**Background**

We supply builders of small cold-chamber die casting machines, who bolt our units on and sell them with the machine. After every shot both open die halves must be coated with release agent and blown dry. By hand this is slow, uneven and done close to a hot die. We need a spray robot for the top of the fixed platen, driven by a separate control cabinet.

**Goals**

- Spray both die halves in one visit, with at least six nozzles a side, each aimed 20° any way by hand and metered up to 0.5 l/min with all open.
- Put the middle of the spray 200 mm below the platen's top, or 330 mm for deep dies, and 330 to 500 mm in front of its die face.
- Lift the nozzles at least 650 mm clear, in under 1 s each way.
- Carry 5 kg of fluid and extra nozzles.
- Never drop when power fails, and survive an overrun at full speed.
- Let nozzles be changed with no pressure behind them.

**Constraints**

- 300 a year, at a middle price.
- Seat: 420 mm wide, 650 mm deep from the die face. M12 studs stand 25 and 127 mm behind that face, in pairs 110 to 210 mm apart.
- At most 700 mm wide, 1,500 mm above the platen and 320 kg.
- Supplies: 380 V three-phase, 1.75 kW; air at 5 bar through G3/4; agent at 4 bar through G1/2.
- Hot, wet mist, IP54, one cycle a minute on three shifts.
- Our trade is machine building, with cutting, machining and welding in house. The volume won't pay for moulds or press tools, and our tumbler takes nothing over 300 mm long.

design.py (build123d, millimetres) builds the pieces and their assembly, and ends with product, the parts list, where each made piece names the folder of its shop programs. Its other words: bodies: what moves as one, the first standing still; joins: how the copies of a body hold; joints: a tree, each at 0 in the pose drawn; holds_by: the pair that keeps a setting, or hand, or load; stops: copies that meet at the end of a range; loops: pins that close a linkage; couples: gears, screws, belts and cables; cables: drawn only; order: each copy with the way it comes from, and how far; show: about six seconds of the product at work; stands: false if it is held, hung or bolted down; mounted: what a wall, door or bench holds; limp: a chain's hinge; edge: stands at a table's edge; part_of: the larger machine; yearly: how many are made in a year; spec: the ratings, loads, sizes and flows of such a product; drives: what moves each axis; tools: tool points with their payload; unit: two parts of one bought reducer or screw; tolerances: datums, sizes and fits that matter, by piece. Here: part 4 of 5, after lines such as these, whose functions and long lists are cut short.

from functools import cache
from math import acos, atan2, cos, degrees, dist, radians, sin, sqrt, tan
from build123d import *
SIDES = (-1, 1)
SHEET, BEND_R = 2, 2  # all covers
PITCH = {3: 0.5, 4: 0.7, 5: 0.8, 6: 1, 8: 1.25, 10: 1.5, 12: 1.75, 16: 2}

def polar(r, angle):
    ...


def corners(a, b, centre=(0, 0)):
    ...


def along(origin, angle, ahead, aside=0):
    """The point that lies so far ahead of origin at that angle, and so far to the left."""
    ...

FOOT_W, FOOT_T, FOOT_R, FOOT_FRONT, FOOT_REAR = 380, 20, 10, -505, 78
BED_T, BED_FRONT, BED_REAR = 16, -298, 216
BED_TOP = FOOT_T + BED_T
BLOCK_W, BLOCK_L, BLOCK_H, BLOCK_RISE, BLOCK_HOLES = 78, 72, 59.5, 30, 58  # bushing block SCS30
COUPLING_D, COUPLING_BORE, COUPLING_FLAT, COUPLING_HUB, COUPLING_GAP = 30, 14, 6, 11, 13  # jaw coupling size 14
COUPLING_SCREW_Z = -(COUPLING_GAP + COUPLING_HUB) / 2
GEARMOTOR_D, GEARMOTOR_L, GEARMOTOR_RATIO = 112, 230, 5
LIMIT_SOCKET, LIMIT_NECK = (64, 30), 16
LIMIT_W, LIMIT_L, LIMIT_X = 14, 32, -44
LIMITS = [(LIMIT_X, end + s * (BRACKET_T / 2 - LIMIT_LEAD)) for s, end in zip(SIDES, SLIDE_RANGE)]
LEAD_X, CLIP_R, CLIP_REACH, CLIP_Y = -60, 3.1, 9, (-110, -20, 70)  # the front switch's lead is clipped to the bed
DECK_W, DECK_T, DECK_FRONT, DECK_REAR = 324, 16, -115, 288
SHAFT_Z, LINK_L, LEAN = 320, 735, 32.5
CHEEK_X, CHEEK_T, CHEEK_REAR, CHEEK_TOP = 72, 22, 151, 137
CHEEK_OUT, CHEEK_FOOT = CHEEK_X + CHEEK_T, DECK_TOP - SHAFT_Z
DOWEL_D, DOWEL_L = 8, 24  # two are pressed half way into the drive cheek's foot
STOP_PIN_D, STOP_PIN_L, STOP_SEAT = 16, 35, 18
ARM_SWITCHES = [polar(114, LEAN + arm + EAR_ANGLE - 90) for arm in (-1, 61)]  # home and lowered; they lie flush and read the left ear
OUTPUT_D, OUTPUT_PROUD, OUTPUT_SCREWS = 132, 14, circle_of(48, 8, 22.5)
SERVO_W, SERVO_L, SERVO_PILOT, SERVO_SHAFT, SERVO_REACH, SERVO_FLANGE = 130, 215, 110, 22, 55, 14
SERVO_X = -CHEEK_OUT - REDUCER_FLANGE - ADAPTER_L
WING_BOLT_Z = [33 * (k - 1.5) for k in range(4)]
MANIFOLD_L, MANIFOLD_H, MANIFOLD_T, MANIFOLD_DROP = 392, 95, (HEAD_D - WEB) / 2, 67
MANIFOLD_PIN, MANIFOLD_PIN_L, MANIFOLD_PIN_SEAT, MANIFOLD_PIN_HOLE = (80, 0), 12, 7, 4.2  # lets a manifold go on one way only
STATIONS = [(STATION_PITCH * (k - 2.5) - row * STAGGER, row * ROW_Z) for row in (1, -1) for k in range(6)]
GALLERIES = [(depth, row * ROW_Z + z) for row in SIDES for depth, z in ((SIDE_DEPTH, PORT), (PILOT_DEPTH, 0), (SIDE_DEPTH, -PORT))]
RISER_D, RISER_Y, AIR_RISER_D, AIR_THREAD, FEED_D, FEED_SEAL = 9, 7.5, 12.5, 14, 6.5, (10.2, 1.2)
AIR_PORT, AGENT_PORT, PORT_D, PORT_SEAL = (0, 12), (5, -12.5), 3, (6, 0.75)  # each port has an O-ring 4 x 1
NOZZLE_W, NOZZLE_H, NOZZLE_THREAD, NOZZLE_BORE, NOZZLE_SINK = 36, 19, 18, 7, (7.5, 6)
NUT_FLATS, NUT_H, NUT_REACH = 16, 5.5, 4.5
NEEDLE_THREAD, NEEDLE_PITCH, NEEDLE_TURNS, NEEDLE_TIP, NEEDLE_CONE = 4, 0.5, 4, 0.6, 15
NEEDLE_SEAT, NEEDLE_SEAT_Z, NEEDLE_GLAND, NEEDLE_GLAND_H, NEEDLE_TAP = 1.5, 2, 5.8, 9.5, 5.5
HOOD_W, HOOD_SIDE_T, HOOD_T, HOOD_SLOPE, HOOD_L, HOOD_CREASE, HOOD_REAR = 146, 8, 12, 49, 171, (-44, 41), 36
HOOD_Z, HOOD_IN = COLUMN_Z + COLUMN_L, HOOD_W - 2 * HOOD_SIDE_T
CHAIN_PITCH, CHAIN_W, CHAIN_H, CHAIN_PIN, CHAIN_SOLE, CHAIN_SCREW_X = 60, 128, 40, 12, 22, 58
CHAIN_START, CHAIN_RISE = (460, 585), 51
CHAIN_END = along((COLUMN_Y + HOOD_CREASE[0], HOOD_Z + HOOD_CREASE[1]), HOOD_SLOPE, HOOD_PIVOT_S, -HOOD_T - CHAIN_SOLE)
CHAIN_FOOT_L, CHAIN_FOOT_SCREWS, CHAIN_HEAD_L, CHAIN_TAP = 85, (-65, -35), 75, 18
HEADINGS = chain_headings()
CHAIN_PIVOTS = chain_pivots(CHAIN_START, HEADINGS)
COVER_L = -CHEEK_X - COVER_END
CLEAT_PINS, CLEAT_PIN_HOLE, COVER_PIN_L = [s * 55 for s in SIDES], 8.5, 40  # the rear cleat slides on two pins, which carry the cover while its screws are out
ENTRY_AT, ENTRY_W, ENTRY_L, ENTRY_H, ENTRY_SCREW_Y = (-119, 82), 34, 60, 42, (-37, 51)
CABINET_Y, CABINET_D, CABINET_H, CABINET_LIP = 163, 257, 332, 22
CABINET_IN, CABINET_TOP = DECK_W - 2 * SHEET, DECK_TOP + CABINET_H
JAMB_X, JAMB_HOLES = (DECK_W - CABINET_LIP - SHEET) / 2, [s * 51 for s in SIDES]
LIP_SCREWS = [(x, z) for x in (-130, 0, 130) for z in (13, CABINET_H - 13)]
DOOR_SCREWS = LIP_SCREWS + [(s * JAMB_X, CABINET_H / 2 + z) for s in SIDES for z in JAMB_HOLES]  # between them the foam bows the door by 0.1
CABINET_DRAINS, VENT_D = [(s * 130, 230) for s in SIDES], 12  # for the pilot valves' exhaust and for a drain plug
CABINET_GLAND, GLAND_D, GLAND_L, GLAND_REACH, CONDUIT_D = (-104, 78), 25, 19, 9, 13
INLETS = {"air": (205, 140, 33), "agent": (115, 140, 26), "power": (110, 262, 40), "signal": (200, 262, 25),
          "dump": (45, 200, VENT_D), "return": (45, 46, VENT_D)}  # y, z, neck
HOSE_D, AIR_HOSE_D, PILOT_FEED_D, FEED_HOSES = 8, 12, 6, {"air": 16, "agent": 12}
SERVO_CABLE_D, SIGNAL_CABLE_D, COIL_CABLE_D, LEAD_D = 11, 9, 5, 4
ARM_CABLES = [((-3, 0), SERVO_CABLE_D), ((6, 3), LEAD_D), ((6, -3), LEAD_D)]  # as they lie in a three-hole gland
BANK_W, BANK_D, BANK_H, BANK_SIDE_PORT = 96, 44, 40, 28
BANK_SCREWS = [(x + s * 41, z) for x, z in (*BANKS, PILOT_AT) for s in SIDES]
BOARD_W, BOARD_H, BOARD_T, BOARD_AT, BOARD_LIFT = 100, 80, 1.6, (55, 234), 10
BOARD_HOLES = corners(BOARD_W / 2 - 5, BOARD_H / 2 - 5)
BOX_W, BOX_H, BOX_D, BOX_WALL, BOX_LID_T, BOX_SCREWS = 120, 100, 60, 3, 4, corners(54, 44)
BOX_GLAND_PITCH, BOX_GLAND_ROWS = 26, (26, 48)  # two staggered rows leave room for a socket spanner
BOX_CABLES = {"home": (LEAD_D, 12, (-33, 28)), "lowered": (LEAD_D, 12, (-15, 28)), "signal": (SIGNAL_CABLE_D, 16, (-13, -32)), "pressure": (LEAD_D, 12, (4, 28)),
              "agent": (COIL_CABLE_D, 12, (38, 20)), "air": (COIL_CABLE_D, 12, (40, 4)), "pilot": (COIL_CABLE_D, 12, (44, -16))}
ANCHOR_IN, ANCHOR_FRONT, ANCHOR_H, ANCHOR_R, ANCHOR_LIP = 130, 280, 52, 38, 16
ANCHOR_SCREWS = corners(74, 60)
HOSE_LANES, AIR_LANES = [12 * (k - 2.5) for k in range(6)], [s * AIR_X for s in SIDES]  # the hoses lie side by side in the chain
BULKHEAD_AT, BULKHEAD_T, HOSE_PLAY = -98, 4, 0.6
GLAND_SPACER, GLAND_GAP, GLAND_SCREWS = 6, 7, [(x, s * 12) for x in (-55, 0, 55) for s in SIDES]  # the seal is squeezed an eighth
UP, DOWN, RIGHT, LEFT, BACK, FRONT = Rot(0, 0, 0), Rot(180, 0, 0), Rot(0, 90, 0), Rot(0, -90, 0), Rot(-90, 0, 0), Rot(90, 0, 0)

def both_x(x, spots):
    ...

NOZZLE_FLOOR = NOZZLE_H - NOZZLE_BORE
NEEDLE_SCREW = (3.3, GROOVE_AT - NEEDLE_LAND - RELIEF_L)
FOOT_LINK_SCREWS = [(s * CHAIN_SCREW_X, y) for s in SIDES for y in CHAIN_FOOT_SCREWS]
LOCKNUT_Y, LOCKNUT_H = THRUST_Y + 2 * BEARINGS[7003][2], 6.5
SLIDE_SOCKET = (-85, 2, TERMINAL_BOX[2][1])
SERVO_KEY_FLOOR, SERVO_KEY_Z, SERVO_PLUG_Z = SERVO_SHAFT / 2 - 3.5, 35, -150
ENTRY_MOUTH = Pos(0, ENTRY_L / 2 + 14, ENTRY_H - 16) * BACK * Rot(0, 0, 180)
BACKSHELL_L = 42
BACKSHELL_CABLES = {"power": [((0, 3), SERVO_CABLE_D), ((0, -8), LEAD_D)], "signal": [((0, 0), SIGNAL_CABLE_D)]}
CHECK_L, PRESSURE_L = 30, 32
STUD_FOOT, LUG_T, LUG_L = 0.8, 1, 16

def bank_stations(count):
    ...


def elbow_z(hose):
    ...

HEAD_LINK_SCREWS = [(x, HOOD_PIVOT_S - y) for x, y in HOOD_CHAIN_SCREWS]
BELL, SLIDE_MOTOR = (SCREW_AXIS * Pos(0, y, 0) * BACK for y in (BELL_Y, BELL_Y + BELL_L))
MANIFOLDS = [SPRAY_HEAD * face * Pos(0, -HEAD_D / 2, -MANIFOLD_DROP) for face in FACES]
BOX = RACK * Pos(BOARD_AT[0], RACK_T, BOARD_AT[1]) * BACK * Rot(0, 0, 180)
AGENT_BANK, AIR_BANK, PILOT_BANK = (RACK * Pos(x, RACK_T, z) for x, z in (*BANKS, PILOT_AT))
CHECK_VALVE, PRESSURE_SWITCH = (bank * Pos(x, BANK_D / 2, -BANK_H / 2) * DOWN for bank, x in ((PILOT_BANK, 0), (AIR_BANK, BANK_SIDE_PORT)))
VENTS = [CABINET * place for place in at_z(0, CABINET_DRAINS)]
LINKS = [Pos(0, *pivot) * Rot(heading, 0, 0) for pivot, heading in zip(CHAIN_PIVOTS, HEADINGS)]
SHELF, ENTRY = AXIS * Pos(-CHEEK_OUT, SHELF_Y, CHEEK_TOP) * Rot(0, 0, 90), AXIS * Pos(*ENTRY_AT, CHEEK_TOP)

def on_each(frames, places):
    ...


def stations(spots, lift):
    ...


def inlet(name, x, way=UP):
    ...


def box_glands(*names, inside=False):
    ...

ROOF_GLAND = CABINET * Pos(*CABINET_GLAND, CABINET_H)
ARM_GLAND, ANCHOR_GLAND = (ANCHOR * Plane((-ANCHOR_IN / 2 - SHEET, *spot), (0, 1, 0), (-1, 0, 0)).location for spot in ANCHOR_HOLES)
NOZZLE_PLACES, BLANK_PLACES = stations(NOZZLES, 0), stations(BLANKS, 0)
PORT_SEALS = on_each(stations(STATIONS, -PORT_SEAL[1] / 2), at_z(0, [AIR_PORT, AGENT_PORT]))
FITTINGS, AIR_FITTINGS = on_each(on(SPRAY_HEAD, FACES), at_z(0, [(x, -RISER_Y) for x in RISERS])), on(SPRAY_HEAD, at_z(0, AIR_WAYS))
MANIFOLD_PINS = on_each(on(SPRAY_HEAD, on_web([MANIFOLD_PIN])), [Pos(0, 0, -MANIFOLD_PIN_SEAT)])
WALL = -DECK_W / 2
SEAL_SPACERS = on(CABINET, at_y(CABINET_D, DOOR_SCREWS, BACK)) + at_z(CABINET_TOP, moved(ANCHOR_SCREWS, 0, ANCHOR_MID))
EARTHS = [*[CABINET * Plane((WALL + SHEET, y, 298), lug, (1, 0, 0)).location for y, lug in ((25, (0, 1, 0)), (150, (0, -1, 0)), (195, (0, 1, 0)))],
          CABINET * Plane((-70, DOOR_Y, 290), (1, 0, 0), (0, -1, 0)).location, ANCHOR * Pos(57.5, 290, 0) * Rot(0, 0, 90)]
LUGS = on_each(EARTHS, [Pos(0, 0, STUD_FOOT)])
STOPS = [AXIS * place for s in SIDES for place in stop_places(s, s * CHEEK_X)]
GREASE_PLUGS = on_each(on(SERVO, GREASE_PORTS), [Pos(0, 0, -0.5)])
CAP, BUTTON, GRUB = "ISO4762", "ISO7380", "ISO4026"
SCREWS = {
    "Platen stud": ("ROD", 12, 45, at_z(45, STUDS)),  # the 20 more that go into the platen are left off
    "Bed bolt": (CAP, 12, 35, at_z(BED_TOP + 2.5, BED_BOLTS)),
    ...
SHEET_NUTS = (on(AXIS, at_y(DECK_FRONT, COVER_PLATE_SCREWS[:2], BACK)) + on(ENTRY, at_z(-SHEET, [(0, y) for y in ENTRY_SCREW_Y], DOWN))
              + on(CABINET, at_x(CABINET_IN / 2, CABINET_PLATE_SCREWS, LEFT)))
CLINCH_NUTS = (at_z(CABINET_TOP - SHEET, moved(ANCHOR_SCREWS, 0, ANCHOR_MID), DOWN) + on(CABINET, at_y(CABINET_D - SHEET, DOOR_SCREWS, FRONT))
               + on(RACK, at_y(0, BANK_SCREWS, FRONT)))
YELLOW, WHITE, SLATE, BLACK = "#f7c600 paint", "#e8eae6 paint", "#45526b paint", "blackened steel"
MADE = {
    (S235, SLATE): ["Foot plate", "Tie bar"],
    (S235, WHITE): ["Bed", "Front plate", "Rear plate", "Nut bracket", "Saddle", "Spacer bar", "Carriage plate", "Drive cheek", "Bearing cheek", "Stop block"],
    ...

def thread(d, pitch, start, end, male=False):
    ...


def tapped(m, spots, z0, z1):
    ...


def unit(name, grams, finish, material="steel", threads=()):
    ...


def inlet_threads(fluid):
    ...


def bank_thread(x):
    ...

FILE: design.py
def male(d, pitch, length):
    return [thread(d, pitch, (0, 0, 0), (0, 0, length), True)]


def locknut(name, d, pitch, height, grams):
    return unit(name, grams, "nickel", "brass", [thread(d, pitch, (0, 0, 0), (0, 0, height))])


def gland(name, m, grams, finish="nickel", material="brass"):
    return unit(name, grams, finish, material, male(m, 1.5, -GLAND_REACH))


LEAD_SCREW, CYCLOID = ("lead screw Tr24x5 x 559 with self-lubricating, graphite-plugged bronze flange nut",
                       "cycloidal reducer size 40E, 81:1, 412 N m, sealed, with input gear")
JAW_COUPLING, BOARD_BOX = "jaw coupling size 14, 30 x 35, bores 14, 12.5 N m", "polycarbonate box 120 x 100 x 64, IP66, with clear lid and gasket, drilled for seven glands"
GEARMOTOR = f"geared motor 380 V 200 W 0.65 A, {GEARMOTOR_RATIO}:1, with encoder and thermal protector, IP54"
SERVO_MOTOR = "servo motor 130 frame 380 V 1.5 kW 7.16 N m 2000 rpm with 24 V 10 N m brake, absolute encoder and PTC thermal protector, IP65"
CHAIN = "self-supporting closed cable chain 35 x 106, pitch 60, no back bend, with tie-wrap end links"
THRUST_BEARING = "sealed angular contact ball bearing 7003, 17 x 35 x 10"  # a pair, back to back
BOUGHT = {
    "Stud washer": unit("large washer ISO7093 M12", 22, "zinc steel"), "Stud nut": {"bought": "ISO4032 M12"}, "Bed washer": {"bought": "ISO7089 M12", "finish": BLACK},
    "Sheet nut": {"bought": "ISO4032 M4", "finish": "stainless steel"}, "Clinch nut": {"bought": "CLINCH M5"}, "Rack nut": {"bought": "CLINCH M6"},
    "Cheek dowel": {"bought": f"ISO2338 {DOWEL_D}x{DOWEL_L}"}, "Cover pin": {"bought": f"ISO2338 8x{COVER_PIN_L}"}, "Manifold pin": {"bought": f"ISO2338 4x{MANIFOLD_PIN_L}", "finish": "stainless steel"},
    "Limit switch": unit("inductive proximity sensor 14 x 14 x 32, side face, 4 mm range, 24 V PNP, IP67", 25, "#e07818 plastic", "PBT"),
    "Lead clip": unit("P-clip for 4 mm cable", 0.3, "black plastic", "PA6"),
    "Arm switch": unit("inductive switch M12 x 1, flush, 4 mm range, 24 V PNP, IP67", 30, "nickel", "brass", [thread(12, 1, (0, 0, 20), (0, 0, -CHEEK_T), True)]),
    "Switch nut": locknut("locknut M12 x 1", 12, 1, 4, 4),
    "Limit socket": unit("keyed panel socket M12, 5 pins, 24 V, potted leads, M16 x 1.5, IP67", 22, "nickel", "brass", male(LIMIT_NECK, 1.5, -16)),
    "Conduit gland": gland("conduit gland M25 x 1.5 for 13 mm conduit, IP66", GLAND_D, 55),
    "Anchor gland": gland("polyamide conduit gland M25 x 1.5 for 13 mm conduit, IP66", GLAND_D, 15, "black plastic", "PA6"),
    "Arm gland": gland("polyamide cable gland M25 x 1.5 with insert for 11, 4 and 4 mm, IP66", GLAND_D, 17, "black plastic", "PA6"),
    "Sensor gland": gland("cable gland M12 x 1.5 for 2 to 5 mm, IP68", 12, 18), "Coil gland": gland("cable gland M12 x 1.5 for 3 to 7 mm, IP68", 12, 18),
    "Signal gland": gland("cable gland M16 x 1.5 for 5 to 10 mm, IP68", 16, 28),
    "Box gland nut": locknut("gland locknut M12 x 1.5", 12, 1.5, 4, 3), "Signal gland nut": locknut("gland locknut M16 x 1.5", 16, 1.5, 4, 4),
    "Gland nut": locknut("locknut M25 x 1.5", GLAND_D, 1.5, 5, 12),
    "Buffer": unit("buffer ring 29 x 44 x 15, NBR 80 Shore A", 15, "black rubber", "rubber NBR"),
    "Bumper": unit("polyurethane pad 60 x 37 x 16, 95 Shore A", 42, "#ecc843 plastic", "polyurethane"), "Stop pin": {"bought": f"ISO2338 {STOP_PIN_D}x{STOP_PIN_L}"},
    "Thrust bearing outer": unit(THRUST_BEARING, 28, "steel"), "Thrust bearing inner": unit(THRUST_BEARING, 12, "steel"),
    **{f"{name} bearing {ring}": {"bought": f"BEARING {number}"} for name, number in (("Steady", 6001), ("Pivot", 6005), ("Shaft", 6205)) for ring in ("outer", "inner")},
    "Lead screw": unit(LEAD_SCREW, 1650, "steel", threads=[thread(17, 1, (0, 0, LOCKNUT_Y + 8), (0, 0, LOCKNUT_Y - 1), True)]),
    "Lead nut": unit(LEAD_SCREW, 320, "bronze", "bronze"),
    "Screw locknut": unit("self-locking shaft locknut M17 x 1", 15, BLACK, threads=[thread(17, 1, (0, 0, 0), (0, 0, LOCKNUT_H))]),
    "Coupling": unit(JAW_COUPLING, 22, "aluminium", "aluminium", [thread(4, PITCH[4], (0, -COUPLING_D / 2, COUPLING_SCREW_Z), (0, -COUPLING_BORE / 2, COUPLING_SCREW_Z))]),
    "Coupling spider": unit(JAW_COUPLING, 4, "red plastic", "polyurethane"),
    "Gearmotor": unit(GEARMOTOR, 7900, "#20242a paint", "aluminium", [thread(GLAND_D, 1.5, SLIDE_SOCKET, (*SLIDE_SOCKET[:2], SLIDE_SOCKET[2] - 8))]),
    "Slide socket": unit("keyed panel socket M23, supply inlet 380 V 7 A with signal pins", 70, "nickel", "brass", [thread(GLAND_D, 1.5, (0, 0, 0), (0, 0, -16), True)]),
    "Gearmotor shaft": unit(GEARMOTOR, 80, "steel"),
    "Bushing block": unit("linear bushing block SCS30 with self-lubricating bronze bush and wipers", 900, "#2a2c30 paint", "aluminium",
                          tapped(8, corners(BLOCK_HOLES / 2, BLOCK_HOLES / 2), BLOCK_RISE, BLOCK_RISE - 16)),
    "Eye bolt": unit("eye bolt M8, grade 80, 400 kg, sizes of DIN580", 60, "zinc steel", threads=[thread(8, 1.25, (0, 0, 0), (0, 0, -13), True)]),
    "Reducer case": unit(CYCLOID, 3900, BLACK), "Reducer output": unit(CYCLOID, 5400, BLACK, threads=tapped(10, OUTPUT_SCREWS, OUTPUT_PROUD, OUTPUT_PROUD - 21)),
    "Input gear": unit(CYCLOID, 290, "steel"),
    "Reducer seal": unit("O-ring 160 x 2.5 NBR", 3, "black rubber", "rubber NBR"), "Servo seal": unit("O-ring 110 x 2 NBR", 1.4, "black rubber", "rubber NBR"),
    "Feed seal": {"bought": "ORING 7x1.5", "material": "rubber FKM"}, **{name: {"bought": "ORING 4x1", "material": "rubber FKM"} for name in ("Needle seal", "Port seal")},
    "Hub seal": {"bought": "ORING 45x2", "material": "rubber NBR"},
    "Grease plug": unit("taper plug DIN906 M8 x 1", 2.5, BLACK, threads=[thread(8, 1, (0, 0, 0), (0, 0, -8), True)]),
    "Seal spacer": unit("spacer ring 5.3 x 9 x 2", 0.7, "stainless steel", "stainless steel"),
    "Gland spacer": unit("spacer sleeve 4.3 x 6 x 7", 0.8, "stainless steel", "stainless steel"),
    "Earth stud": unit("earth weld stud ISO13918 M5 x 12", 2, "stainless steel", "stainless steel", [thread(5, PITCH[5], (0, 0, 12), (0, 0, STUD_FOOT), True)]),
    "Earth lug": unit("ring terminal M5 for 2.5 mm2", 1.6, "nickel", "copper"), "Earth nut": {"bought": "ISO7040 M5", "finish": "stainless steel"},
    "Servo motor": unit(SERVO_MOTOR, 9850, "#1c1e22 paint", "aluminium"), "Servo shaft": unit(SERVO_MOTOR, 330, "steel", threads=tapped(6, [(0, 0)], SERVO_REACH, SERVO_REACH - 16)),
    "Servo key": unit("parallel key DIN6885 A 6 x 6 x 32", 9, "steel"), "Main key": unit("parallel key DIN6885 A 14 x 9 x 40", 37, "steel"),
    "Nut bar": unit("slot 8 nut bar, four M6, with sprung ball", 69, "zinc steel", threads=[thread(6, 1, (2, 0, z), (-5, 0, z)) for z in WING_BOLT_Z]),
    "Gallery plug": unit("sealing screw plug M8 x 1, black stainless", 5, BLACK, "stainless steel", [thread(8, 1, (0, 0, 0), (0, 0, -7), True)]),
    "Hose fitting": unit("push-in fitting M10 x 1 for 8 mm hose, with seal", 12, "nickel", "brass", [thread(10, 1, (0, 0, 0), (0, 0, -7), True)]),
    "Air fitting": unit("push-in fitting M14 x 1.5 for 12 x 9 hose, with seal", 30, "nickel", "brass", male(AIR_THREAD, 1.5, -9)),
    "Cable entry": unit("angled cable entry hood with gland and gasket", 130, "nickel", "aluminium"),
    "Agent valves": unit("bank of two 3-way solenoid valves 24 V 5 W, IP65, normally closed, with collected return, stainless, FKM seals, 4 bar", 1500, "stainless steel", "stainless steel"),
    "Air valves": unit("bank of two 2-way solenoid valves 24 V 5 W, IP65, 12 mm bore, 5 bar", 1100, "aluminium", "aluminium", bank_thread(BANK_SIDE_PORT)),
    "Pilot valves": unit("bank of four 3-way solenoid valves 24 V 2.5 W, IP65, normally open, with collected exhaust", 800, "aluminium", "aluminium", bank_thread(0)),
    "Pilot check valve": unit("soft-seated non-return valve M10 x 1 for 6 mm hose", 25, "nickel", "brass", male(10, 1, -7)),
    "Dump valve": unit("lockable hand bleed valve with gauge and silencer, panel neck M12 x 1.5 for 6 mm hose", 230, "#c8ccd0 paint", "aluminium",
                       [thread(VENT_D, 1.5, (0, 0, 0), (16, 0, 0), True)]),
    "Agent return": unit("push-in bulkhead union M12 x 1.5 for 6 mm hose", 25, "stainless steel", "stainless steel", male(VENT_D, 1.5, 16)),
    "Pressure switch": unit("air pressure switch M10 x 1, 24 V, opens under 4.3 bar, IP65", 50, "nickel", "brass", male(10, 1, -7)),
    "Exhaust silencer": unit("bulkhead silencer M12 x 1.5 for 8 mm hose", 20, "nickel", "brass", male(VENT_D, 1.5, 16)),
    "Cabinet drain": unit("breather drain plug M12 x 1.5, IP66", 15, "nickel", "brass", male(VENT_D, 1.5, 8)), "Vent nut": locknut("locknut M12 x 1.5", VENT_D, 1.5, 4, 3),
    "Board box": unit(BOARD_BOX, 170, "#c9ccce plastic", "PC", tapped(4, BOX_SCREWS, 0, 10) + tapped(4, BOX_SCREWS, BOX_D, BOX_D - 10) + tapped(3, BOARD_HOLES, BOARD_LIFT, BOARD_LIFT - 6)),
    "Box lid": unit(BOARD_BOX, 57, "clear", "PC"),
    "Air regulator": unit("air filter regulator G3/4, 5 bar, panel outlet", 1200, "#c8ccd0 paint", "aluminium", inlet_threads("air")),
    "Agent regulator": unit("liquid filter regulator G1/2, 4 bar, panel outlet", 1400, "stainless steel", "stainless steel", inlet_threads("agent")),
    "Air inlet nut": locknut("locknut M33 x 1.5", INLETS["air"][2], 1.5, 8, 40), "Agent inlet nut": locknut("locknut M26 x 1.5", INLETS["agent"][2], 1.5, 8, 24),
    "Servo socket": unit("keyed hybrid panel socket M40, 630 V 30 A, power, brake and encoder", 180, "nickel", "brass", [thread(INLETS["power"][2], 1.5, (0, 0, 0), (0, 0, -16), True)]),
    "Servo backshell": locknut("sealed backshell M40 x 1.5 with two-hole gland, IP67", INLETS["power"][2], 1.5, 16, 190),
    "Signal backshell": locknut("sealed backshell M25 x 1.5 with gland, IP67", INLETS["signal"][2], 1.5, 16, 120),
    "Signal socket": unit("keyed panel socket M23, 17 pins, 24 V 7 A", 70, "nickel", "brass", [thread(GLAND_D, 1.5, (0, 0, 0), (0, 0, -16), True)]),
    "Chain foot": unit(CHAIN, 200, "#17191f plastic", "PA6-GF30", tapped(6, FOOT_LINK_SCREWS, -CHAIN_SOLE, CHAIN_TAP - CHAIN_SOLE)),
    "Chain head": unit(CHAIN, 200, "#17191f plastic", "PA6-GF30", tapped(6, HEAD_LINK_SCREWS, -CHAIN_SOLE, CHAIN_TAP - CHAIN_SOLE)),
    "Chain link": unit(CHAIN, 130, "#17191f plastic", "PA6-GF30"), "Chain pin": unit(CHAIN, 2, "#f7c600 plastic", "acetal"),
}
BRIGHT_SCREWS = ("Cap screw", "Pin screw", "Column bolt", "Nozzle screw", "Nozzle plug", "Needle keeper", "Cabinet screw", "Valve screw")
PIECES = {name: {"folder": name.lower().replace(" ", "_"), "material": material, "finish": finish} for (material, finish), names in MADE.items() for name in names} | BOUGHT
PIECES |= {name: {"bought": f"{standard} M{m}x{length}", "finish": "stainless steel" if standard == BUTTON or name in BRIGHT_SCREWS else BLACK}
           for name, (standard, m, length, _) in SCREWS.items()}
PIECES["Platen stud"]["hosted"] = True
PIECES["Drive cheek"]["threads"] = [thread(12, 1, (0, *spot), (-CHEEK_T, *spot)) for spot in ARM_SWITCHES]
PIECES["Nozzle nut"]["threads"] = male(NOZZLE_THREAD, 1, -NUT_REACH)
PIECES["Nozzle needle"]["threads"] = [thread(NEEDLE_THREAD, NEEDLE_PITCH, *[(0, 0, z) for z in NEEDLE_SCREW], True)]
PIECES["Nozzle body"]["threads"] = [thread(NOZZLE_THREAD, 1, (0, 0, NOZZLE_H), (0, 0, NOZZLE_FLOOR + 1.7)),
                                    thread(NEEDLE_THREAD, NEEDLE_PITCH, *[(*AGENT_PORT, NOZZLE_H - NEEDLE_GLAND_H - z) for z in (0, NEEDLE_TAP)])]


def some(name, *numbers):
    return [f"{name}-{k}" for k in numbers]


def first(name, count):
    return some(name, *range(1, count + 1))


def shared_out(name, *patterns):
    """A piece's copies in lists, one for each pattern of holes."""
    names = iter(first(name, sum(map(len, patterns))))
    return [[next(names) for _ in pattern] for pattern in patterns]


def one(*names):
    return [f"{name}-1" for name in names]


def every(*names):
    return [copy for name in names for copy in first(name, len(SCREWS[name][3]))]


XP, XM, YP, YM, ZP, ZM = [1, 0, 0], [-1, 0, 0], [0, 1, 0], [0, -1, 0], [0, 0, 1], [0, 0, -1]


def put(names, way=None, travel=None):
    return {"put": [names] if isinstance(names, str) else names, **({"from": list(way), "travel": travel} if way else {})}


def led(names, *path):
    return {"put": [names] if isinstance(names, str) else names, "path": list(path)}


def group(name, *steps):
    return {"group": name, "steps": list(steps)}


def axial(name, places, travel, numbers=None):
    """Steps that bring each copy in along its own axis."""
    ways = {}
    for k in numbers or range(1, len(places) + 1):
        ways.setdefault(tuple(round(v, 4) + 0.0 for v in places[k - 1].z_axis.direction), []).append(f"{name}-{k}")
    return [put(names, way, travel) for way, names in ways.items()]


def drive_in(name, numbers=None):
    return axial(name, SCREWS[name][3], SCREWS[name][2] + SCREWS[name][1], numbers)


def bearing(name, k):
    return [f"{name} bearing outer-{k}", f"{name} bearing inner-{k}"]


def eye_bearings(pivot):
    """Two bearings and the sleeve between them go into an eye; pivots are numbered as in PIVOTS."""
    return [put(bearing("Pivot", 2 * pivot - 1), XM, 20), put(f"Pivot sleeve-{pivot}", XP, 45), put(bearing("Pivot", 2 * pivot), XP, 20)]


def earthing(k, *path):
    return [led(f"Earth {name}-{k}", *path) for name in ("stud", "lug", "nut")]


def outward(place):
    return [round(v) for v in place.z_axis.direction]


def nozzle(k):
    """A nozzle is built on the bench, and changed as a whole."""
    out = outward(NOZZLE_PLACES[k - 1])
    return [group(f"needle {k}", put(f"Nozzle needle-{k}"), put(f"Needle seal-{k}", [-v for v in out], 20)),
            group(f"nozzle {k}", put(f"Nozzle body-{k}"), *drive_in("Nozzle plug", (2 * k - 1, 2 * k)), put(f"Nozzle ball-{k}", out, 20), put(f"Nozzle nut-{k}", out, 30),
                  put(f"@needle {k}", out, 20), *drive_in("Needle keeper", (k,))),
            put(f"@nozzle {k}", out, 10)]


def column_cheek(k, way):
    """A cheek with its caps; the second closes on the column, whatever the extrusion's width."""
    return [put(f"Column cheek-{k}", way, 15), put(some("Pivot cap", k, k + 2), way, 10), *drive_in("Cap screw", range(8 * k - 7, 8 * k + 1)), *drive_in("Pin screw", (2 * k - 1, 2 * k))]


def stops(*numbers):
    """The stops of one cheek; each bumper is bonded in its block on the bench."""
    out = outward(STOPS[numbers[0] - 1])
    return [step for k in numbers for step in (
        group(f"stop {k}", put(f"Stop block-{k}"), put(f"Bumper-{k}", STOPS[k - 1].y_axis.direction, 10)),
        put(f"Stop pin-{k}", out, 25), put(f"@stop {k}", out, 25), *drive_in("Stop screw", (2 * k - 1, 2 * k)))]


def heading(angle):
    return 0, *polar(1, angle)


LINK_NUMBERS, NOZZLE_NUMBERS = range(1, len(LINKS) + 1), range(1, len(NOZZLE_PLACES) + 1)
LEAN_WAY, LEAN_BACK = heading(90 + LEAN), heading(270 + LEAN)
OUT_OF_DOOR = [0, CABINET_D + 20, 0]
ROOF_NUTS, LIP_NUTS, *JAMB_NUTS, BANK_NUTS = shared_out("Clinch nut", ANCHOR_SCREWS, LIP_SCREWS, JAMB_HOLES, JAMB_HOLES, BANK_SCREWS)
DOOR_SPACERS, ANCHOR_SPACERS = shared_out("Seal spacer", DOOR_SCREWS, ANCHOR_SCREWS)
ORDER = [
    put("Foot plate-1"), put("Bed-1", ZP, 20), *drive_in("Bed screw"), put(first("Limit switch", 2), ZP, 20), *drive_in("Limit screw"),
    put(first("Lead clip", 3), ZP, 10), *drive_in("Clip screw"),
    group("lead screw", put(one("Lead screw", "Lead nut")), put("Nut bracket-1", YP, 300), *drive_in("Lead nut screw")),

    group("rods", put(first("Guide rod", 2)), put(some("Bushing block", 2, 4), YP, 200), put(some("Bushing block", 1, 3), YM, 280),
          put(some("Buffer", 1, 2), YM, 25), put(some("Buffer", 3, 4), YP, 25)),
    group("slide drive", put("Rear plate-1"), put("Limit socket-1", YP, 20), put(bearing("Thrust", 1), YP, 25), put(bearing("Thrust", 2), YP, 25),
          put("@lead screw", YM, 70), put("@rods", YM, 10), *drive_in("Rod screw", (3, 4)), put("Screw locknut-1", YP, 40), put("Thrust cap-1", YP, 40), *drive_in("Thrust screw"),
          put("Coupling-1", YP, 20), *drive_in("Coupling screw", (1,)), put("Coupling spider-1", YP, 15), put("Motor bell-1", YP, 50), *drive_in("Bell screw")),
    put("@slide drive", ZP, 30), *drive_in("End screw", range(6, 10)),
    group("front plate", put("Front plate-1"), put("Screw steady-1", YP, 15), *drive_in("Steady screw"), put(bearing("Steady", 1), YP, 15)),
    put("@front plate", YM, 30), *drive_in("End screw", range(1, 6)), *drive_in("Rod screw", (1, 2)),
    put("Side strip-1", XM, 10), put("Side strip-2", XP, 10), *drive_in("Strip screw"), put(first("Bed washer", 2), ZP, 10), *drive_in("Bed bolt"),
    put("Saddle-1", ZP, 30), *drive_in("Saddle screw"), put("Slide lid-1", ZP, 10), *drive_in("Lid screw"), put(first("Spacer bar", 2), ZP, 20),
    *[group(f"jamb {k}", put(f"Door jamb-{k}"), put(nuts, YM, 5)) for k, nuts in enumerate(JAMB_NUTS, 1)],
    group("cabinet", put("Cabinet shell-1"), led(ROOF_NUTS, [0, 0, -40], OUT_OF_DOOR), led(LIP_NUTS, [0, -10, 0], [DECK_W, 0, 0]),
          put("Cabinet left side-1", XM, 10), put("Cabinet right side-1", XP, 10), put("@jamb 1", YP, 10), put("@jamb 2", YP, 10),
          *[step for k in (1, 2, 3) for step in earthing(k, [30, 0, 0], OUT_OF_DOOR)],
          put("Cabinet nameplate-1", XP, 10), led(some("Sheet nut", 5, 7), [-40, 0, 0], OUT_OF_DOOR), led(some("Sheet nut", 6, 8), [-40, 0, 0], [0, 0, -20], OUT_OF_DOOR),
          *drive_in("Nameplate screw", range(5, 9)), put(one("Servo socket", "Signal socket"), XM, 20), led(one("Servo backshell", "Signal backshell"), [30, 0, 0], OUT_OF_DOOR),
          put("Conduit gland-1", ZP, 15), led("Gland nut-1", [0, 0, -30], OUT_OF_DOOR), put(one("Agent regulator", "Air regulator"), XM, 20),
          led(one("Air inlet nut", "Agent inlet nut"), [40, 0, 0], OUT_OF_DOOR), put(one("Exhaust silencer", "Cabinet drain"), ZM, 20), led(first("Vent nut", 2), [0, 0, 30], OUT_OF_DOOR),
          put(one("Dump valve", "Agent return"), XM, 20), led(some("Vent nut", 3, 4), [40, 0, 0], OUT_OF_DOOR)),
    group("air valves", put("Air valves-1"), put("Pressure switch-1", ZM, 10)), group("pilot valves", put("Pilot valves-1"), put("Pilot check valve-1", ZM, 10)),
    group("box", put("Board box-1"), put([*first("Sensor gland", 3), *first("Coil gland", 3), "Signal gland-1"], ZM, 15),
          led([*first("Box gland nut", 6), "Signal gland nut-1"], [0, 0, 20], [0, BOX_D, 0])),
    group("rack", put("Valve rack-1"), put(BANK_NUTS, YM, 5), put(first("Rack nut", 4), ZP, 10), put("Agent valves-1", YP, 20),
          put("@air valves", YP, 20), put("@pilot valves", YP, 20), *drive_in("Valve screw"), put("@box", YP, 20), *drive_in("Box screw", range(1, 5)),
          put("Valve board-1", YP, 40), *drive_in("Board screw"), put("Box lid-1", YP, 10), *drive_in("Box screw", range(5, 9))),
    group("servo", put(one("Servo motor", "Servo shaft")), put("Servo key-1", ZP, 10), put("Servo seal-1", XP, 60)),
    group("drive link", put("Root block-1"), put("Drive tube-1", LEAN_WAY, 10), put("Drive eye-1", LEAN_WAY, 10), *eye_bearings(1)),
    # The arm drive is built on the bench, where a torque wrench gets in line with the clamp screws once the shaft lies in the bore.
    group("arm drive", put("Drive cheek-1"), put(first("Cheek dowel", 2), ZM, 20), put(first("Cover pin", 2), XM, 25),
          put(one("Reducer case", "Reducer output", "Input gear"), XM, 30), put("Reducer seal-1", XM, 50),
          put("Motor adapter-1", XM, 60), *drive_in("Reducer screw"), *axial("Grease plug", GREASE_PLUGS, 12), put("@servo", XM, 60), *drive_in("Servo screw"), *drive_in("Gear screw"),
          *stops(1, 2), put("Hub seal-1", XP, 20), put("Main shaft-1", XP, 15), *drive_in("Hub screw"), put("Main key-1", LEAN_WAY, 15), put("@drive link", LEAN_WAY, 40),
          put("Main key-2", LEAN_BACK, 15), put("Counterweight-1", LEAN_BACK, 30), *axial("Clamp screw", SCREWS["Clamp screw"][3], 190)),
    group("pedestal", put("Carriage plate-1"), put("@arm drive", ZP, 20), *drive_in("Drive cheek screw"),
          put("@cabinet", ZP, 20), led("@rack", [0, 0, CABINET_LIP], OUT_OF_DOOR), *drive_in("Cabinet screw")),
    put("@pedestal", ZP, 20), *drive_in("Deck screw"), put("Skirt-1", XM, 10), put("Skirt-2", XP, 10), *drive_in("Skirt screw"),
    # Cables and hoses are drawn in as their ways close, and their plugs fitted afterwards; they have no steps
    put("Base pin-1", XP, 10), *drive_in("Base pin screw", (1,)), put("Tie bar-1", XP, 10), *drive_in("Tie screw", (1, 2)),
    put(first("Arm switch", 2), XM, 40), put(first("Switch nut", 2), XM, 35),
    group("shelf", put("Entry shelf-1"), put("Cable entry-1", ZP, 10), *drive_in("Entry screw"), put(some("Sheet nut", 3, 4), ZM, 10)),
    put("@shelf", XM, 10), *drive_in("Shelf screw"),
    group("motor cover", put("Motor cover-1"), put("Cover end-1", XM, 10), put("Cover floor-1", ZM, 10), put(first("Cover cleat", 2), XP, 40),
          put("Cover nameplate-1", YM, 10), *drive_in("Nameplate screw", (1, 2)), led(first("Sheet nut", 2), [0, 30, 0], [COVER_L, 0, 0])),
    group("follower", put("Follower tube-1"), put("Follower eye-1", LEAN_WAY, 10), put("Follower eye-2", LEAN_BACK, 10), *eye_bearings(2), *eye_bearings(3)),
    put("Base spacer-1", XP, 160), put("@follower", XP, 110), put("Base spacer-2", XP, 60), put(bearing("Shaft", 1), XP, 25),
    group("bearing cheek", put("Bearing cheek-1"), *stops(3, 4)),
    put("@bearing cheek", XP, 30), *drive_in("Base pin screw", (2,)), *drive_in("Tie screw", (3, 4)), *drive_in("Bearing cheek screw"),
    put("Bearing cover-1", XP, 30), *drive_in("Bearing cover screw"), put(first("Eye bolt", 2), ZP, 20),
    put(first("Upper pin", 2), XP, 100), put(some("Upper spacer", 1, 3), XM, 50), put(some("Upper spacer", 2, 4), XP, 50),
    group("column", put("Column-1"), put(first("Nut bar", 4), ZP, 370), put("Head flange-1", ZM, 10), put("Hood base-1", ZP, 10), *drive_in("Core screw")),
    *column_cheek(1, XM), put("@column", XP, 20), *drive_in("Column bolt", range(1, 9)), *column_cheek(2, XP), *drive_in("Column bolt", range(9, 17)),
    group("head", put("Head block-1"), put(first("Hose fitting", 6) + first("Air fitting", 2), ZP, 10), *axial("Manifold pin", MANIFOLD_PINS, 10),
          put(some("Feed seal", *range(1, 7)), YM, 30), put(some("Feed seal", *range(7, 13)), YP, 30), put("Manifold-1", YM, 30), put("Manifold-2", YP, 30),
          *drive_in("Manifold screw"), *axial("Gallery plug", on_each(MANIFOLDS, both_x(MANIFOLD_L / 2, GALLERIES)), 10),
          *axial("Diaphragm", stations(STATIONS, 0), 10), *axial("Port seal", PORT_SEALS, 10), *axial("Blank", BLANK_PLACES, 10), *drive_in("Blank screw"),
          *[step for k in NOZZLE_NUMBERS for step in nozzle(k)], *drive_in("Nozzle screw"),
          put("Head collar-1", ZP, 25), *drive_in("Drain plug")),
    put("@head", ZM, 20), *drive_in("Head screw"),
    group("anchor hood", put("Anchor hood-1"), put("Anchor bulkhead-1", ZM, 10)),
    group("anchor", put("Anchor base-1"), *earthing(5, [0, 0, 20]),
          put("Anchor left side-1", ZP, 10), put("Anchor right side-1", ZP, 10), put("Anchor back-1", ZP, 70), put("@anchor hood", ZP, 70),
          put(one("Anchor gland", "Arm gland"), XM, 15), led(some("Gland nut", 2, 3), [40, 0, 0], [0, 0, -ANCHOR_H]),
          *[put(names, heading(CHAIN_RISE), 40) for names in ("Hose seal-1", first("Gland spacer", len(GLAND_SCREWS)), "Gland plate-1")], *drive_in("Gland screw")),
    put("Anchor seal-1", ZP, 10), put(ANCHOR_SPACERS, ZP, 10), put("@anchor", ZP, 10), *drive_in("Anchor screw"),
    put("Chain foot-1", heading(CHAIN_RISE), CHAIN_FOOT_L), *drive_in("Chain screw"),
    *[step for k, (link, angle) in enumerate(zip([*first("Chain link", len(LINKS)), "Chain head-1"], [CHAIN_RISE, *HEADINGS]), 1)
      for step in (put(link, heading(angle), CHAIN_H), put(f"Chain pin-{2 * k - 1}", XM, 12), put(f"Chain pin-{2 * k}", XP, 12))],
    group("hood", put("Hood lid-1"), put("Hood side-1", XM, 10), put("Hood side-2", XP, 10), put("Hood front-1", YM, 10)),
    put("@hood", ZP, 20), *drive_in("Hood screw"), *drive_in("Chain head screw"),
    group("door", put("Cabinet door-1"), *earthing(4, [0, -20, 0])),
    put("Door seal-1", YP, 10), put(DOOR_SPACERS, YP, 10), put("@door", YP, 20), *drive_in("Door screw"),
    # Motor cover and gearmotor go on last, and come off the finished machine the same way
    put("@motor cover", XM, 340), led(every("Cover screw"), [32, 0, 0], [0, -260, 0]), *drive_in("Nameplate screw", (3, 4)),
    group("gearmotor", put(one("Gearmotor", "Gearmotor shaft")), put("Coupling-2", YM, 15), *drive_in("Coupling screw", (2,)), put("Slide socket-1", YP, 20)),
    put("@gearmotor", YP, 45), *[led(some("Gearmotor screw", k, k + 1), [0, 30, 0], [s * DECK_W / 2, 0, 0]) for k, s in zip((1, 3), SIDES)],
    *drive_in("Platen stud"), put(first("Stud washer", 2), ZP, 30), put(first("Stud nut", 2), ZP, 30),
]

BODIES = {
    "base": one("Foot plate"),
    "lead screw": [*one("Lead screw", "Screw locknut", "Coupling spider", "Gearmotor shaft", "Steady bearing inner"), *first("Coupling", 2), *first("Thrust bearing inner", 2),
                   *every("Coupling screw")],
    "carriage": [*one("Saddle", "Nut bracket", "Lead nut", "Carriage plate", "Drive cheek", "Bearing cheek", "Tie bar", "Reducer case", "Reducer seal", "Motor adapter",
                      "Servo seal", "Servo motor", "Shaft bearing outer", "Bearing cover", "Base pin", "Motor cover", "Cover end", "Cover floor", "Cover nameplate",
                      "Cable entry", "Cabinet shell", "Cabinet left side", "Cabinet right side", "Cabinet nameplate", "Door seal", "Cabinet door", "Valve rack",
                      "Agent valves", "Air valves", "Pilot valves", "Valve board", "Air regulator", "Air inlet nut", "Agent regulator", "Agent inlet nut",
                      "Pilot check valve", "Pressure switch", "Board box", "Box lid", "Exhaust silencer", "Cabinet drain", "Entry shelf", "Dump valve", "Agent return",
                      "Servo socket", "Servo backshell", "Signal socket", "Signal backshell", "Conduit gland", "Anchor base", "Anchor hood", "Anchor left side", "Anchor right side",
                      "Anchor back", "Anchor bulkhead", "Anchor seal", "Anchor gland", "Arm gland", "Signal gland", "Signal gland nut", "Hose seal", "Gland plate", "Chain foot"),
                 *[copy for name in ("Spacer bar", "Skirt", "Cheek dowel", "Eye bolt", "Arm switch", "Switch nut", "Base spacer", "Cover cleat", "Door jamb",
                                     "Grease plug", "Cover pin", "Chain pin") for copy in first(name, 2)],
                 *[copy for name, count in (("Gland nut", 3), ("Sensor gland", 3), ("Coil gland", 3), ("Stop pin", 4), ("Stop block", 4), ("Bumper", 4), ("Vent nut", 4),
                                            ("Box gland nut", 6), ("Gland spacer", 6)) for copy in first(name, count)],
                 *[copy for name in ("Earth stud", "Earth lug", "Earth nut") for copy in first(name, len(EARTHS))], *first("Seal spacer", len(SEAL_SPACERS)),
                 *first("Bushing block", 4), *first("Rack nut", 4), *first("Sheet nut", len(SHEET_NUTS)), *first("Clinch nut", len(CLINCH_NUTS)),
                 *some("Pivot bearing inner", 5, 6), "Pivot sleeve-3",
                 *every("Lead nut screw", "Saddle screw", "Deck screw", "Skirt screw", "Drive cheek screw", "Bearing cheek screw", "Tie screw", "Stop screw",
                        "Reducer screw", "Servo screw", "Bearing cover screw", "Base pin screw", "Cover screw", "Entry screw", "Nameplate screw", "Door screw",
                        "Cabinet screw", "Valve screw", "Board screw", "Box screw", "Shelf screw", "Gland screw", "Anchor screw", "Chain screw")],
    "servo rotor": one("Servo shaft", "Servo key", "Input gear", "Gear screw"),
    "drive link": [*one("Main shaft", "Hub seal", "Reducer output", "Shaft bearing inner", "Root block", "Drive tube", "Drive eye", "Counterweight"),
                   *first("Main key", 2), *first("Pivot bearing outer", 2), *every("Hub screw", "Clamp screw")],
    "follower": ["Follower tube-1", *first("Follower eye", 2), *some("Pivot bearing outer", 3, 4, 5, 6)],
    "column": [*one("Column", "Head flange", "Head collar", "Head block", "Hood base", "Hood front", "Hood lid", "Chain head"),
               *[copy for name, count in (("Column cheek", 2), ("Upper pin", 2), ("Pivot sleeve", 2), ("Manifold", 2), ("Hood side", 2), ("Pivot bearing inner", 4),
                                          ("Upper spacer", 4), ("Pivot cap", 4), ("Nut bar", 4), ("Hose fitting", 6), ("Air fitting", 2), ("Manifold pin", 2),
                                          ("Feed seal", 12), ("Nozzle body", 12), ("Nozzle nut", 12), ("Blank", 12), ("Gallery plug", 24), ("Diaphragm", 24), ("Port seal", 48))
                 for copy in first(name, count)],
               *every("Cap screw", "Pin screw", "Column bolt", "Core screw", "Drain plug", "Head screw", "Manifold screw", "Nozzle screw", "Nozzle plug", "Blank screw", "Hood screw",
                      "Needle keeper", "Chain head screw")],
    **{f"ball {k}": some("Nozzle ball", k) for k in NOZZLE_NUMBERS},
    **{f"needle {k}": some("Nozzle needle", k) + some("Needle seal", k) for k in NOZZLE_NUMBERS},
    **{f"chain {k}": [f"Chain link-{k}", *some("Chain pin", 2 * k + 1, 2 * k + 2)] for k in LINK_NUMBERS},
}
CHAIN_BODIES = ["carriage", *(f"chain {k}" for k in LINK_NUMBERS)]
BENDS = [b - a for a, b in zip([CHAIN_RISE, *HEADINGS], HEADINGS)]
FULL_BEND = 45  # the other way each link stops at straight, so the upper run carries itself, 120 or more clear of the linkage


def joined(how, piece, *others):
    return [[piece, other, how] for other in others]


JOINS = [  # steel and stainless are MIG or TIG welded, the hood TIG, the earth studs by capacitor discharge
    *joined("weld", "Cabinet left side-1", *first("Earth stud", 3)), ["Cabinet door-1", "Earth stud-4", "weld"], ["Anchor base-1", "Earth stud-5", "weld"],
    *joined("weld", "Drive tube-1", "Root block-1", "Drive eye-1"), *joined("weld", "Follower tube-1", *first("Follower eye", 2)),
    *joined("weld", "Motor cover-1", "Cover end-1", "Cover floor-1", *first("Cover cleat", 2)), *joined("weld", "Cover end-1", "Cover floor-1"),
    *joined("weld", "Cabinet shell-1", "Cabinet left side-1", "Cabinet right side-1", *first("Door jamb", 2)),
    ["Door jamb-1", "Cabinet left side-1", "weld"], ["Door jamb-2", "Cabinet right side-1", "weld"],
    *[join for side in one("Anchor left side", "Anchor right side") for join in joined("weld", side, *one("Anchor base", "Anchor hood", "Anchor back", "Anchor bulkhead"))],
    *[join for wall in one("Anchor hood", "Anchor back") for join in joined("weld", wall, *one("Anchor base", "Anchor bulkhead"))],
    *[join for side in first("Hood side", 2) for join in joined("weld", side, *one("Hood lid", "Hood front"))],
    *joined("press", "Drive eye-1", *first("Pivot bearing outer", 2)), *joined("press", "Follower eye-1", *some("Pivot bearing outer", 3, 4)),
    *joined("press", "Follower eye-2", *some("Pivot bearing outer", 5, 6)), ["Shaft bearing inner-1", "Main shaft-1", "press"],
    ["Steady bearing outer-1", "Screw steady-1", "press"], *joined("press", "Drive cheek-1", *first("Cheek dowel", 2)),
    *joined("press", "Cabinet shell-1", *ROOF_NUTS, *LIP_NUTS), *joined("press", "Valve rack-1", *BANK_NUTS, *first("Rack nut", 4)),
    *joined("press", "Door jamb-1", *JAMB_NUTS[0]), *joined("press", "Door jamb-2", *JAMB_NUTS[1]),
    *joined("press", "Drive cheek-1", *first("Cover pin", 2)), *joined("press", "Head block-1", *first("Manifold pin", 2)),
    *joined("press", "Drive cheek-1", *first("Stop pin", 2)), *joined("press", "Bearing cheek-1", *some("Stop pin", 3, 4)),
    *[[f"Bumper-{k}", f"Stop block-{k}", "glue"] for k in range(1, len(STOPS) + 1)],
    # The buffers are rubber, stretched on by a millimetre
    *[[f"Buffer-{k}", f"Guide rod-{rod}", "press"] for k, rod in zip(range(1, 5), (1, 2, 2, 1))],
]


def way(body, place, direction):
    return [body, [round(v, 1) for v in place], [round(v, 3) for v in direction]]


def lead(d, finish, body, *points):
    return {"d": d, "finish": finish, "through": [way(body, *point) for point in points]}


def hose(d, outlet, x, fitting, finish, *points):
    """From a valve through the anchor's bulkhead, chain, hood and column to its fitting in the head; x is its lane."""
    end_x, end_y, end_z = fitting.position
    bisectors = [(a + b) / 2 for a, b in zip(HEADINGS, HEADINGS[1:] + [180 + HOOD_SLOPE])]
    return {"d": d, "finish": finish, "through": [
        way("carriage", outlet, YP), way("carriage", Vector(outlet) + (0, 10, 0), YP), *[way("carriage", *point) for point in points], way("carriage", (x, *HOSE_RISER), ZP),
        *[way("carriage", (x, *along(CHAIN_START, CHAIN_RISE, ahead)), heading(CHAIN_RISE)) for ahead in (BULKHEAD_AT - 40, -CHAIN_FOOT_L, 0)],
        *[way(f"chain {k}", (x, *CHAIN_PIVOTS[k]), heading(bisectors[k - 1])) for k in LINK_NUMBERS],
        way("column", (x, *along(CHAIN_END, 180 + HOOD_SLOPE, CHAIN_HEAD_L - 10)), heading(180 + HOOD_SLOPE)),
        way("column", (end_x, end_y, HOOD_Z + HOOD_T), ZM), way("column", (end_x, end_y, end_z + 5), ZM)]}


def spot_on(place, x=0, y=0, z=0):
    return tuple((place * Pos(x, y, z)).position)


def wall_port(name, depth, y=0, z=0):
    return tuple((inlet(name, WALL + SHEET + depth) * Pos(0, y, z)).position)


def in_terminal_box(spot, aside, ahead):
    return tuple((SLIDE_MOTOR * Pos(*spot) * Pos(aside, 0, ahead)).position)


def outlets(bank, count):
    return [spot_on(bank, x, BANK_D + 4) for x in bank_stations(count)]


def elbow(bank, x, hose, way=YM):
    """A hose's end in an elbow under a bank; it arrives toward -y, or leaves toward +y."""
    return [(spot_on(bank, x, y, elbow_z(hose)), way) for y in (BANK_D, BANK_D - 14)[::-way[1]]]


def from_socket(name, k=0):
    """From a socket's terminals out through its backshell."""
    return [(spot_on(inlet(name, WALL + SHEET, RIGHT), *BACKSHELL_CABLES[name][k][0], z), XP) for z in (14, BACKSHELL_L)]


def out_of_gland(place, spot=(0, 0)):
    return [(spot_on(place, *spot, z), outward(place)) for z in (-GLAND_REACH, GLAND_L)]


def board_lead(name, finish, *points):
    """From its plug on the valve board down through the box's gland, and on."""
    d, _, plug = BOX_CABLES[name]
    start = [(spot_on(BOX, *plug, BOX_GLAND_ROWS[0]), ZM), *out_of_gland(*box_glands(name))]
    return lead(d, finish, "carriage", *start, *points)


def backward(points):
    return [(place, tuple(-v for v in direction)) for place, direction in reversed(points)]


def at_coils(bank):
    return spot_on(bank, 0, BANK_D - 4, BANK_H), YM


def at_lug(k, sense):
    """A lead's end in an earth lug; it leaves (1) or arrives (-1)."""
    return tuple((LUGS[k - 1] * Pos(LUG_L - 2, 0, 3)).position), tuple(LUGS[k - 1].x_axis.direction * sense)


def to_motor_cover(k):
    """Up through the roof, out of the anchor's gland, round the conduit's gland and down through the cable entry; k counts ARM_CABLES."""
    aside, rise = ARM_CABLES[k][0]
    (_, y, z), (x, entry_y, entry_z) = spot_on(ARM_GLAND, aside, -rise), spot_on(ENTRY * ENTRY_MOUTH, aside, rise)
    return [((-18 + rise, y, CABINET_TOP - 14), ZP), *out_of_gland(ARM_GLAND, (aside, -rise)), ((-142 - aside, 250, z), YM), ((x, entry_y, entry_z), YM),
            ((x, ENTRY_AT[1] + 22, entry_z), YM), ((x, ENTRY_AT[1] - 14 - rise, entry_z - 36), ZM)]


# Supply rails, from the control cabinet, each behind its own breaker. The emergency stop and the casting cell's gate take the torque off both drives,
# drop the brake and cut the valves' 24 V.
#   380 V servo drive, 4.5 A rated, 13.5 A peak, with the brake's 24 V 0.8 A output and the encoder: servo socket, hybrid cable of 1.5 mm2, servo.
#   380 V inverter, 0.65 A, with the slide's encoder: slide socket on the gearmotor's terminal box.
#   24 V for the slide's two limit switches: limit socket in the rear plate.
#   24 V 2.5 A, eight outputs and three inputs: signal socket, valve board (2 A fuse, diodes, lamps), three valve banks (1.3 A), the two arm switches and
#   the pressure switch. If the air fails, that switch shuts the agent valves and stops the cycle, and the check valve keeps the pilot air on the diaphragms.
#   Earth: each motor by its cable; the cabinet from the servo socket, and from there the door and, through the conduit, the anchor, each on a stud of its own.
# Stored pressure: without their 24 V the agent valves open the head's agent galleries to the return line, and the air galleries empty through the nozzles.
# Before a nozzle or blank is changed, the air is shut off and the dump valve locked open: it vents the pilot air behind the check valve, and its gauge shows it gone.
# The slide is moved to set up for a die; the cell's lines hang down to the cabinet's left wall with slack for it, and belong to the cell.
OUTLETS = [*outlets(AGENT_BANK, 2), *outlets(PILOT_BANK, 4)]
HOSE_ENDS = [FITTINGS[k] for k in (5, 2, 4, 0, 3, 1)]
LANES = [HOSE_LANES[k] for k in (0, 5, 1, 2, 3, 4)]
HOSE_RISER = (360, 440)  # where the hoses stand upright under the roof
CONDUIT = [*out_of_gland(ROOF_GLAND), ((-136, 278, 540), (-0.6, 0.8, 0)), ((-150, 330, 522), (0.35, 0.85, -0.4)), *backward(out_of_gland(ANCHOR_GLAND))]
ROUND_THE_DRIVE = {"home": [((-155, 122, 385), (-0.3, 0.3, -0.9)), ((-165, 110, 260), (0, -0.4, -0.9)), ((-152, 60, 218), (0.5, -0.8, -0.3))],
                   "lowered": [((-132, 108, 398), (0, 0.2, -1)), ((-150, 110, 335), ZM)]}
OUT_OF_BOX = {"home": [((104, 238, 289), YP), ((100, 274, 330), (-0.3, 0.2, 0.9)), ((20, 300, 405), (-0.8, 0.3, 0.5))],
              "lowered": [((91, 256, 293), YP), ((86, 284, 325), (-0.4, 0.3, 0.9)), ((22, 314, 405), (-0.8, 0.2, 0.5))]}
EARTH_LEAD = "#9fbe2a plastic"
CABLES = [
    *[hose(HOSE_D, OUTLETS[k], LANES[k], HOSE_ENDS[k], "white plastic", ((LANES[k], 342, 310), heading(58))) for k in range(2)],
    *[hose(HOSE_D, OUTLETS[k], LANES[k], HOSE_ENDS[k], "red plastic") for k in range(2, 6)],
    *[hose(AIR_HOSE_D, outlet, x, fitting, "blue plastic", ((x, 367, 334), ZP)) for outlet, x, fitting in zip(outlets(AIR_BANK, 2), AIR_LANES, AIR_FITTINGS)],
    lead(SERVO_CABLE_D, "black rubber", "carriage", *from_socket("power"), ((-62, 285, 410), (0.9, 0.35, 0.25)), *to_motor_cover(0),
         ((-173, 85, SHAFT_Z + 59), (-1, 0.2, 0)), ((SERVO_X + SERVO_PLUG_Z + 18, 0, SHAFT_Z + SERVO_W / 2 + 13), XM)),
    *[board_lead(name, "black rubber", *OUT_OF_BOX[name], *to_motor_cover(k), *ROUND_THE_DRIVE[name], ((-CHEEK_OUT - 28, y, SHAFT_Z + z), XP))
      for k, (name, (y, z)) in enumerate(zip(ROUND_THE_DRIVE, ARM_SWITCHES), 1)],
    lead(CONDUIT_D, "black rubber", "carriage", *CONDUIT),
    lead(LEAD_D, EARTH_LEAD, "carriage", *from_socket("power", 1), ((-97, 246, 412), (0, -0.9, 0.4)), ((-135, 226, 436), (-0.8, -0.2, 0.5)), at_lug(1, -1)),
    lead(LEAD_D, EARTH_LEAD, "carriage", at_lug(2, 1), ((-128, 258, 436), (0.75, -0.65, 0)), *CONDUIT, ((0, 356, 506), XP), ((45, 350, 494), (0.85, -0.3, -0.45)), at_lug(5, -1)),
    lead(LEAD_D, EARTH_LEAD, "carriage", at_lug(3, 1), ((-120, 398, 436), (0.9, -0.4, -0.3)), ((-30, 394, 405), (0.3, 0.8, 0.4)), at_lug(4, -1)),
    board_lead("signal", "grey plastic", ((78, 246, 280), YP), ((20, 304, 290), (-1, 0.05, 0.1)), ((-70, 332, 345), (-0.2, 0.5, 0.85)), *backward(from_socket("signal"))),
    board_lead("pressure", "grey plastic", ((72, 246, 268), (0.6, 0.3, -0.75)), ((106, 262, 225), ZM), ((100, 240, 172), (0, -0.8, -0.5)),
               (spot_on(PRESSURE_SWITCH, 0, -4, PRESSURE_L - 8), YM)),
    board_lead("agent", "grey plastic", ((50, 238, 286), (-0.2, 0.95, -0.2)), ((-20, 268, 264), (-0.95, -0.2, -0.2)), at_coils(AGENT_BANK)),
    board_lead("air", "grey plastic", ((40, 260, 288), (0.2, 0.95, -0.2)), ((62, 274, 268), (0.6, -0.3, -0.7)), at_coils(AIR_BANK)),
    board_lead("pilot", "grey plastic", ((22, 238, 289), (-0.2, 1, 0)), ((6, 272, 350), (0, 0.1, 1)), ((-28, 268, 395), (-0.8, -0.6, 0.2)), at_coils(PILOT_BANK)),
    lead(FEED_HOSES["agent"], "white plastic", "carriage", (wall_port("agent", 0), XP), (wall_port("agent", 14), XP), ((-85, 299, 247), (0.5, 0.1, -0.9)),
         *elbow(AGENT_BANK, 0, FEED_HOSES["agent"])),
    lead(FEED_HOSES["air"], "blue plastic", "carriage", (wall_port("air", 0), XP), (wall_port("air", 14), XP), ((-20, 385, 205), (0.9, 0, -0.45)),
         *elbow(AIR_BANK, 0, FEED_HOSES["air"])),
    lead(PILOT_FEED_D, "blue plastic", "carriage", *elbow(AIR_BANK, -BANK_SIDE_PORT, PILOT_FEED_D, YP), ((10, 285, 235), (-0.5, 0.1, 0.8)), ((-48, 245, 277), (-0.1, -0.9, 0.3)),
         *[(spot_on(CHECK_VALVE, z=CHECK_L - depth), ZP) for depth in (0, 12)]),
    lead(PILOT_FEED_D, "blue plastic", "carriage", *elbow(PILOT_BANK, BANK_SIDE_PORT, PILOT_FEED_D, YP), ((-74, 288, 342), XM), ((-124, 232, 342), YM),
         *[(wall_port("dump", depth), XM) for depth in (14, 0)]),
    lead(PILOT_FEED_D, "white plastic", "carriage", *elbow(AGENT_BANK, -BANK_SIDE_PORT, PILOT_FEED_D, YP), ((-102, 257, 188), XM), ((-124, 232, 188), YM),
         *[(wall_port("return", depth), XM) for depth in (14, 0)]),
    lead(HOSE_D, "black plastic", "carriage", *elbow(PILOT_BANK, -BANK_SIDE_PORT, HOSE_D, YP), ((-112, 322, 280), (-0.2, 0.4, -0.9)),
         *[(spot_on(VENTS[0], z=z), ZM) for z in (16, 2)]),
    *[lead(LEAD_D, "black rubber", "base", ((x, y + LIMIT_L / 2, BED_TOP + 7), YP), *[((LEAD_X, clip, BED_TOP + CLIP_R), YP) for clip in CLIP_Y if clip > y],
           ((LEAD_X + s * 2.2, 165, BED_TOP + CLIP_R), YP), *[((-LIMIT_SOCKET[0] + s * 2.2, BED_REAR + ahead, FOOT_T + LIMIT_SOCKET[1]), YP) for ahead in (-1, 8)])
      for s, (x, y) in zip(SIDES, LIMITS)],
    lead(7, "black rubber", "base", (in_terminal_box(SLIDE_SOCKET, 0, -16), YM), (in_terminal_box(SLIDE_SOCKET, 28, -48), XP)),
]
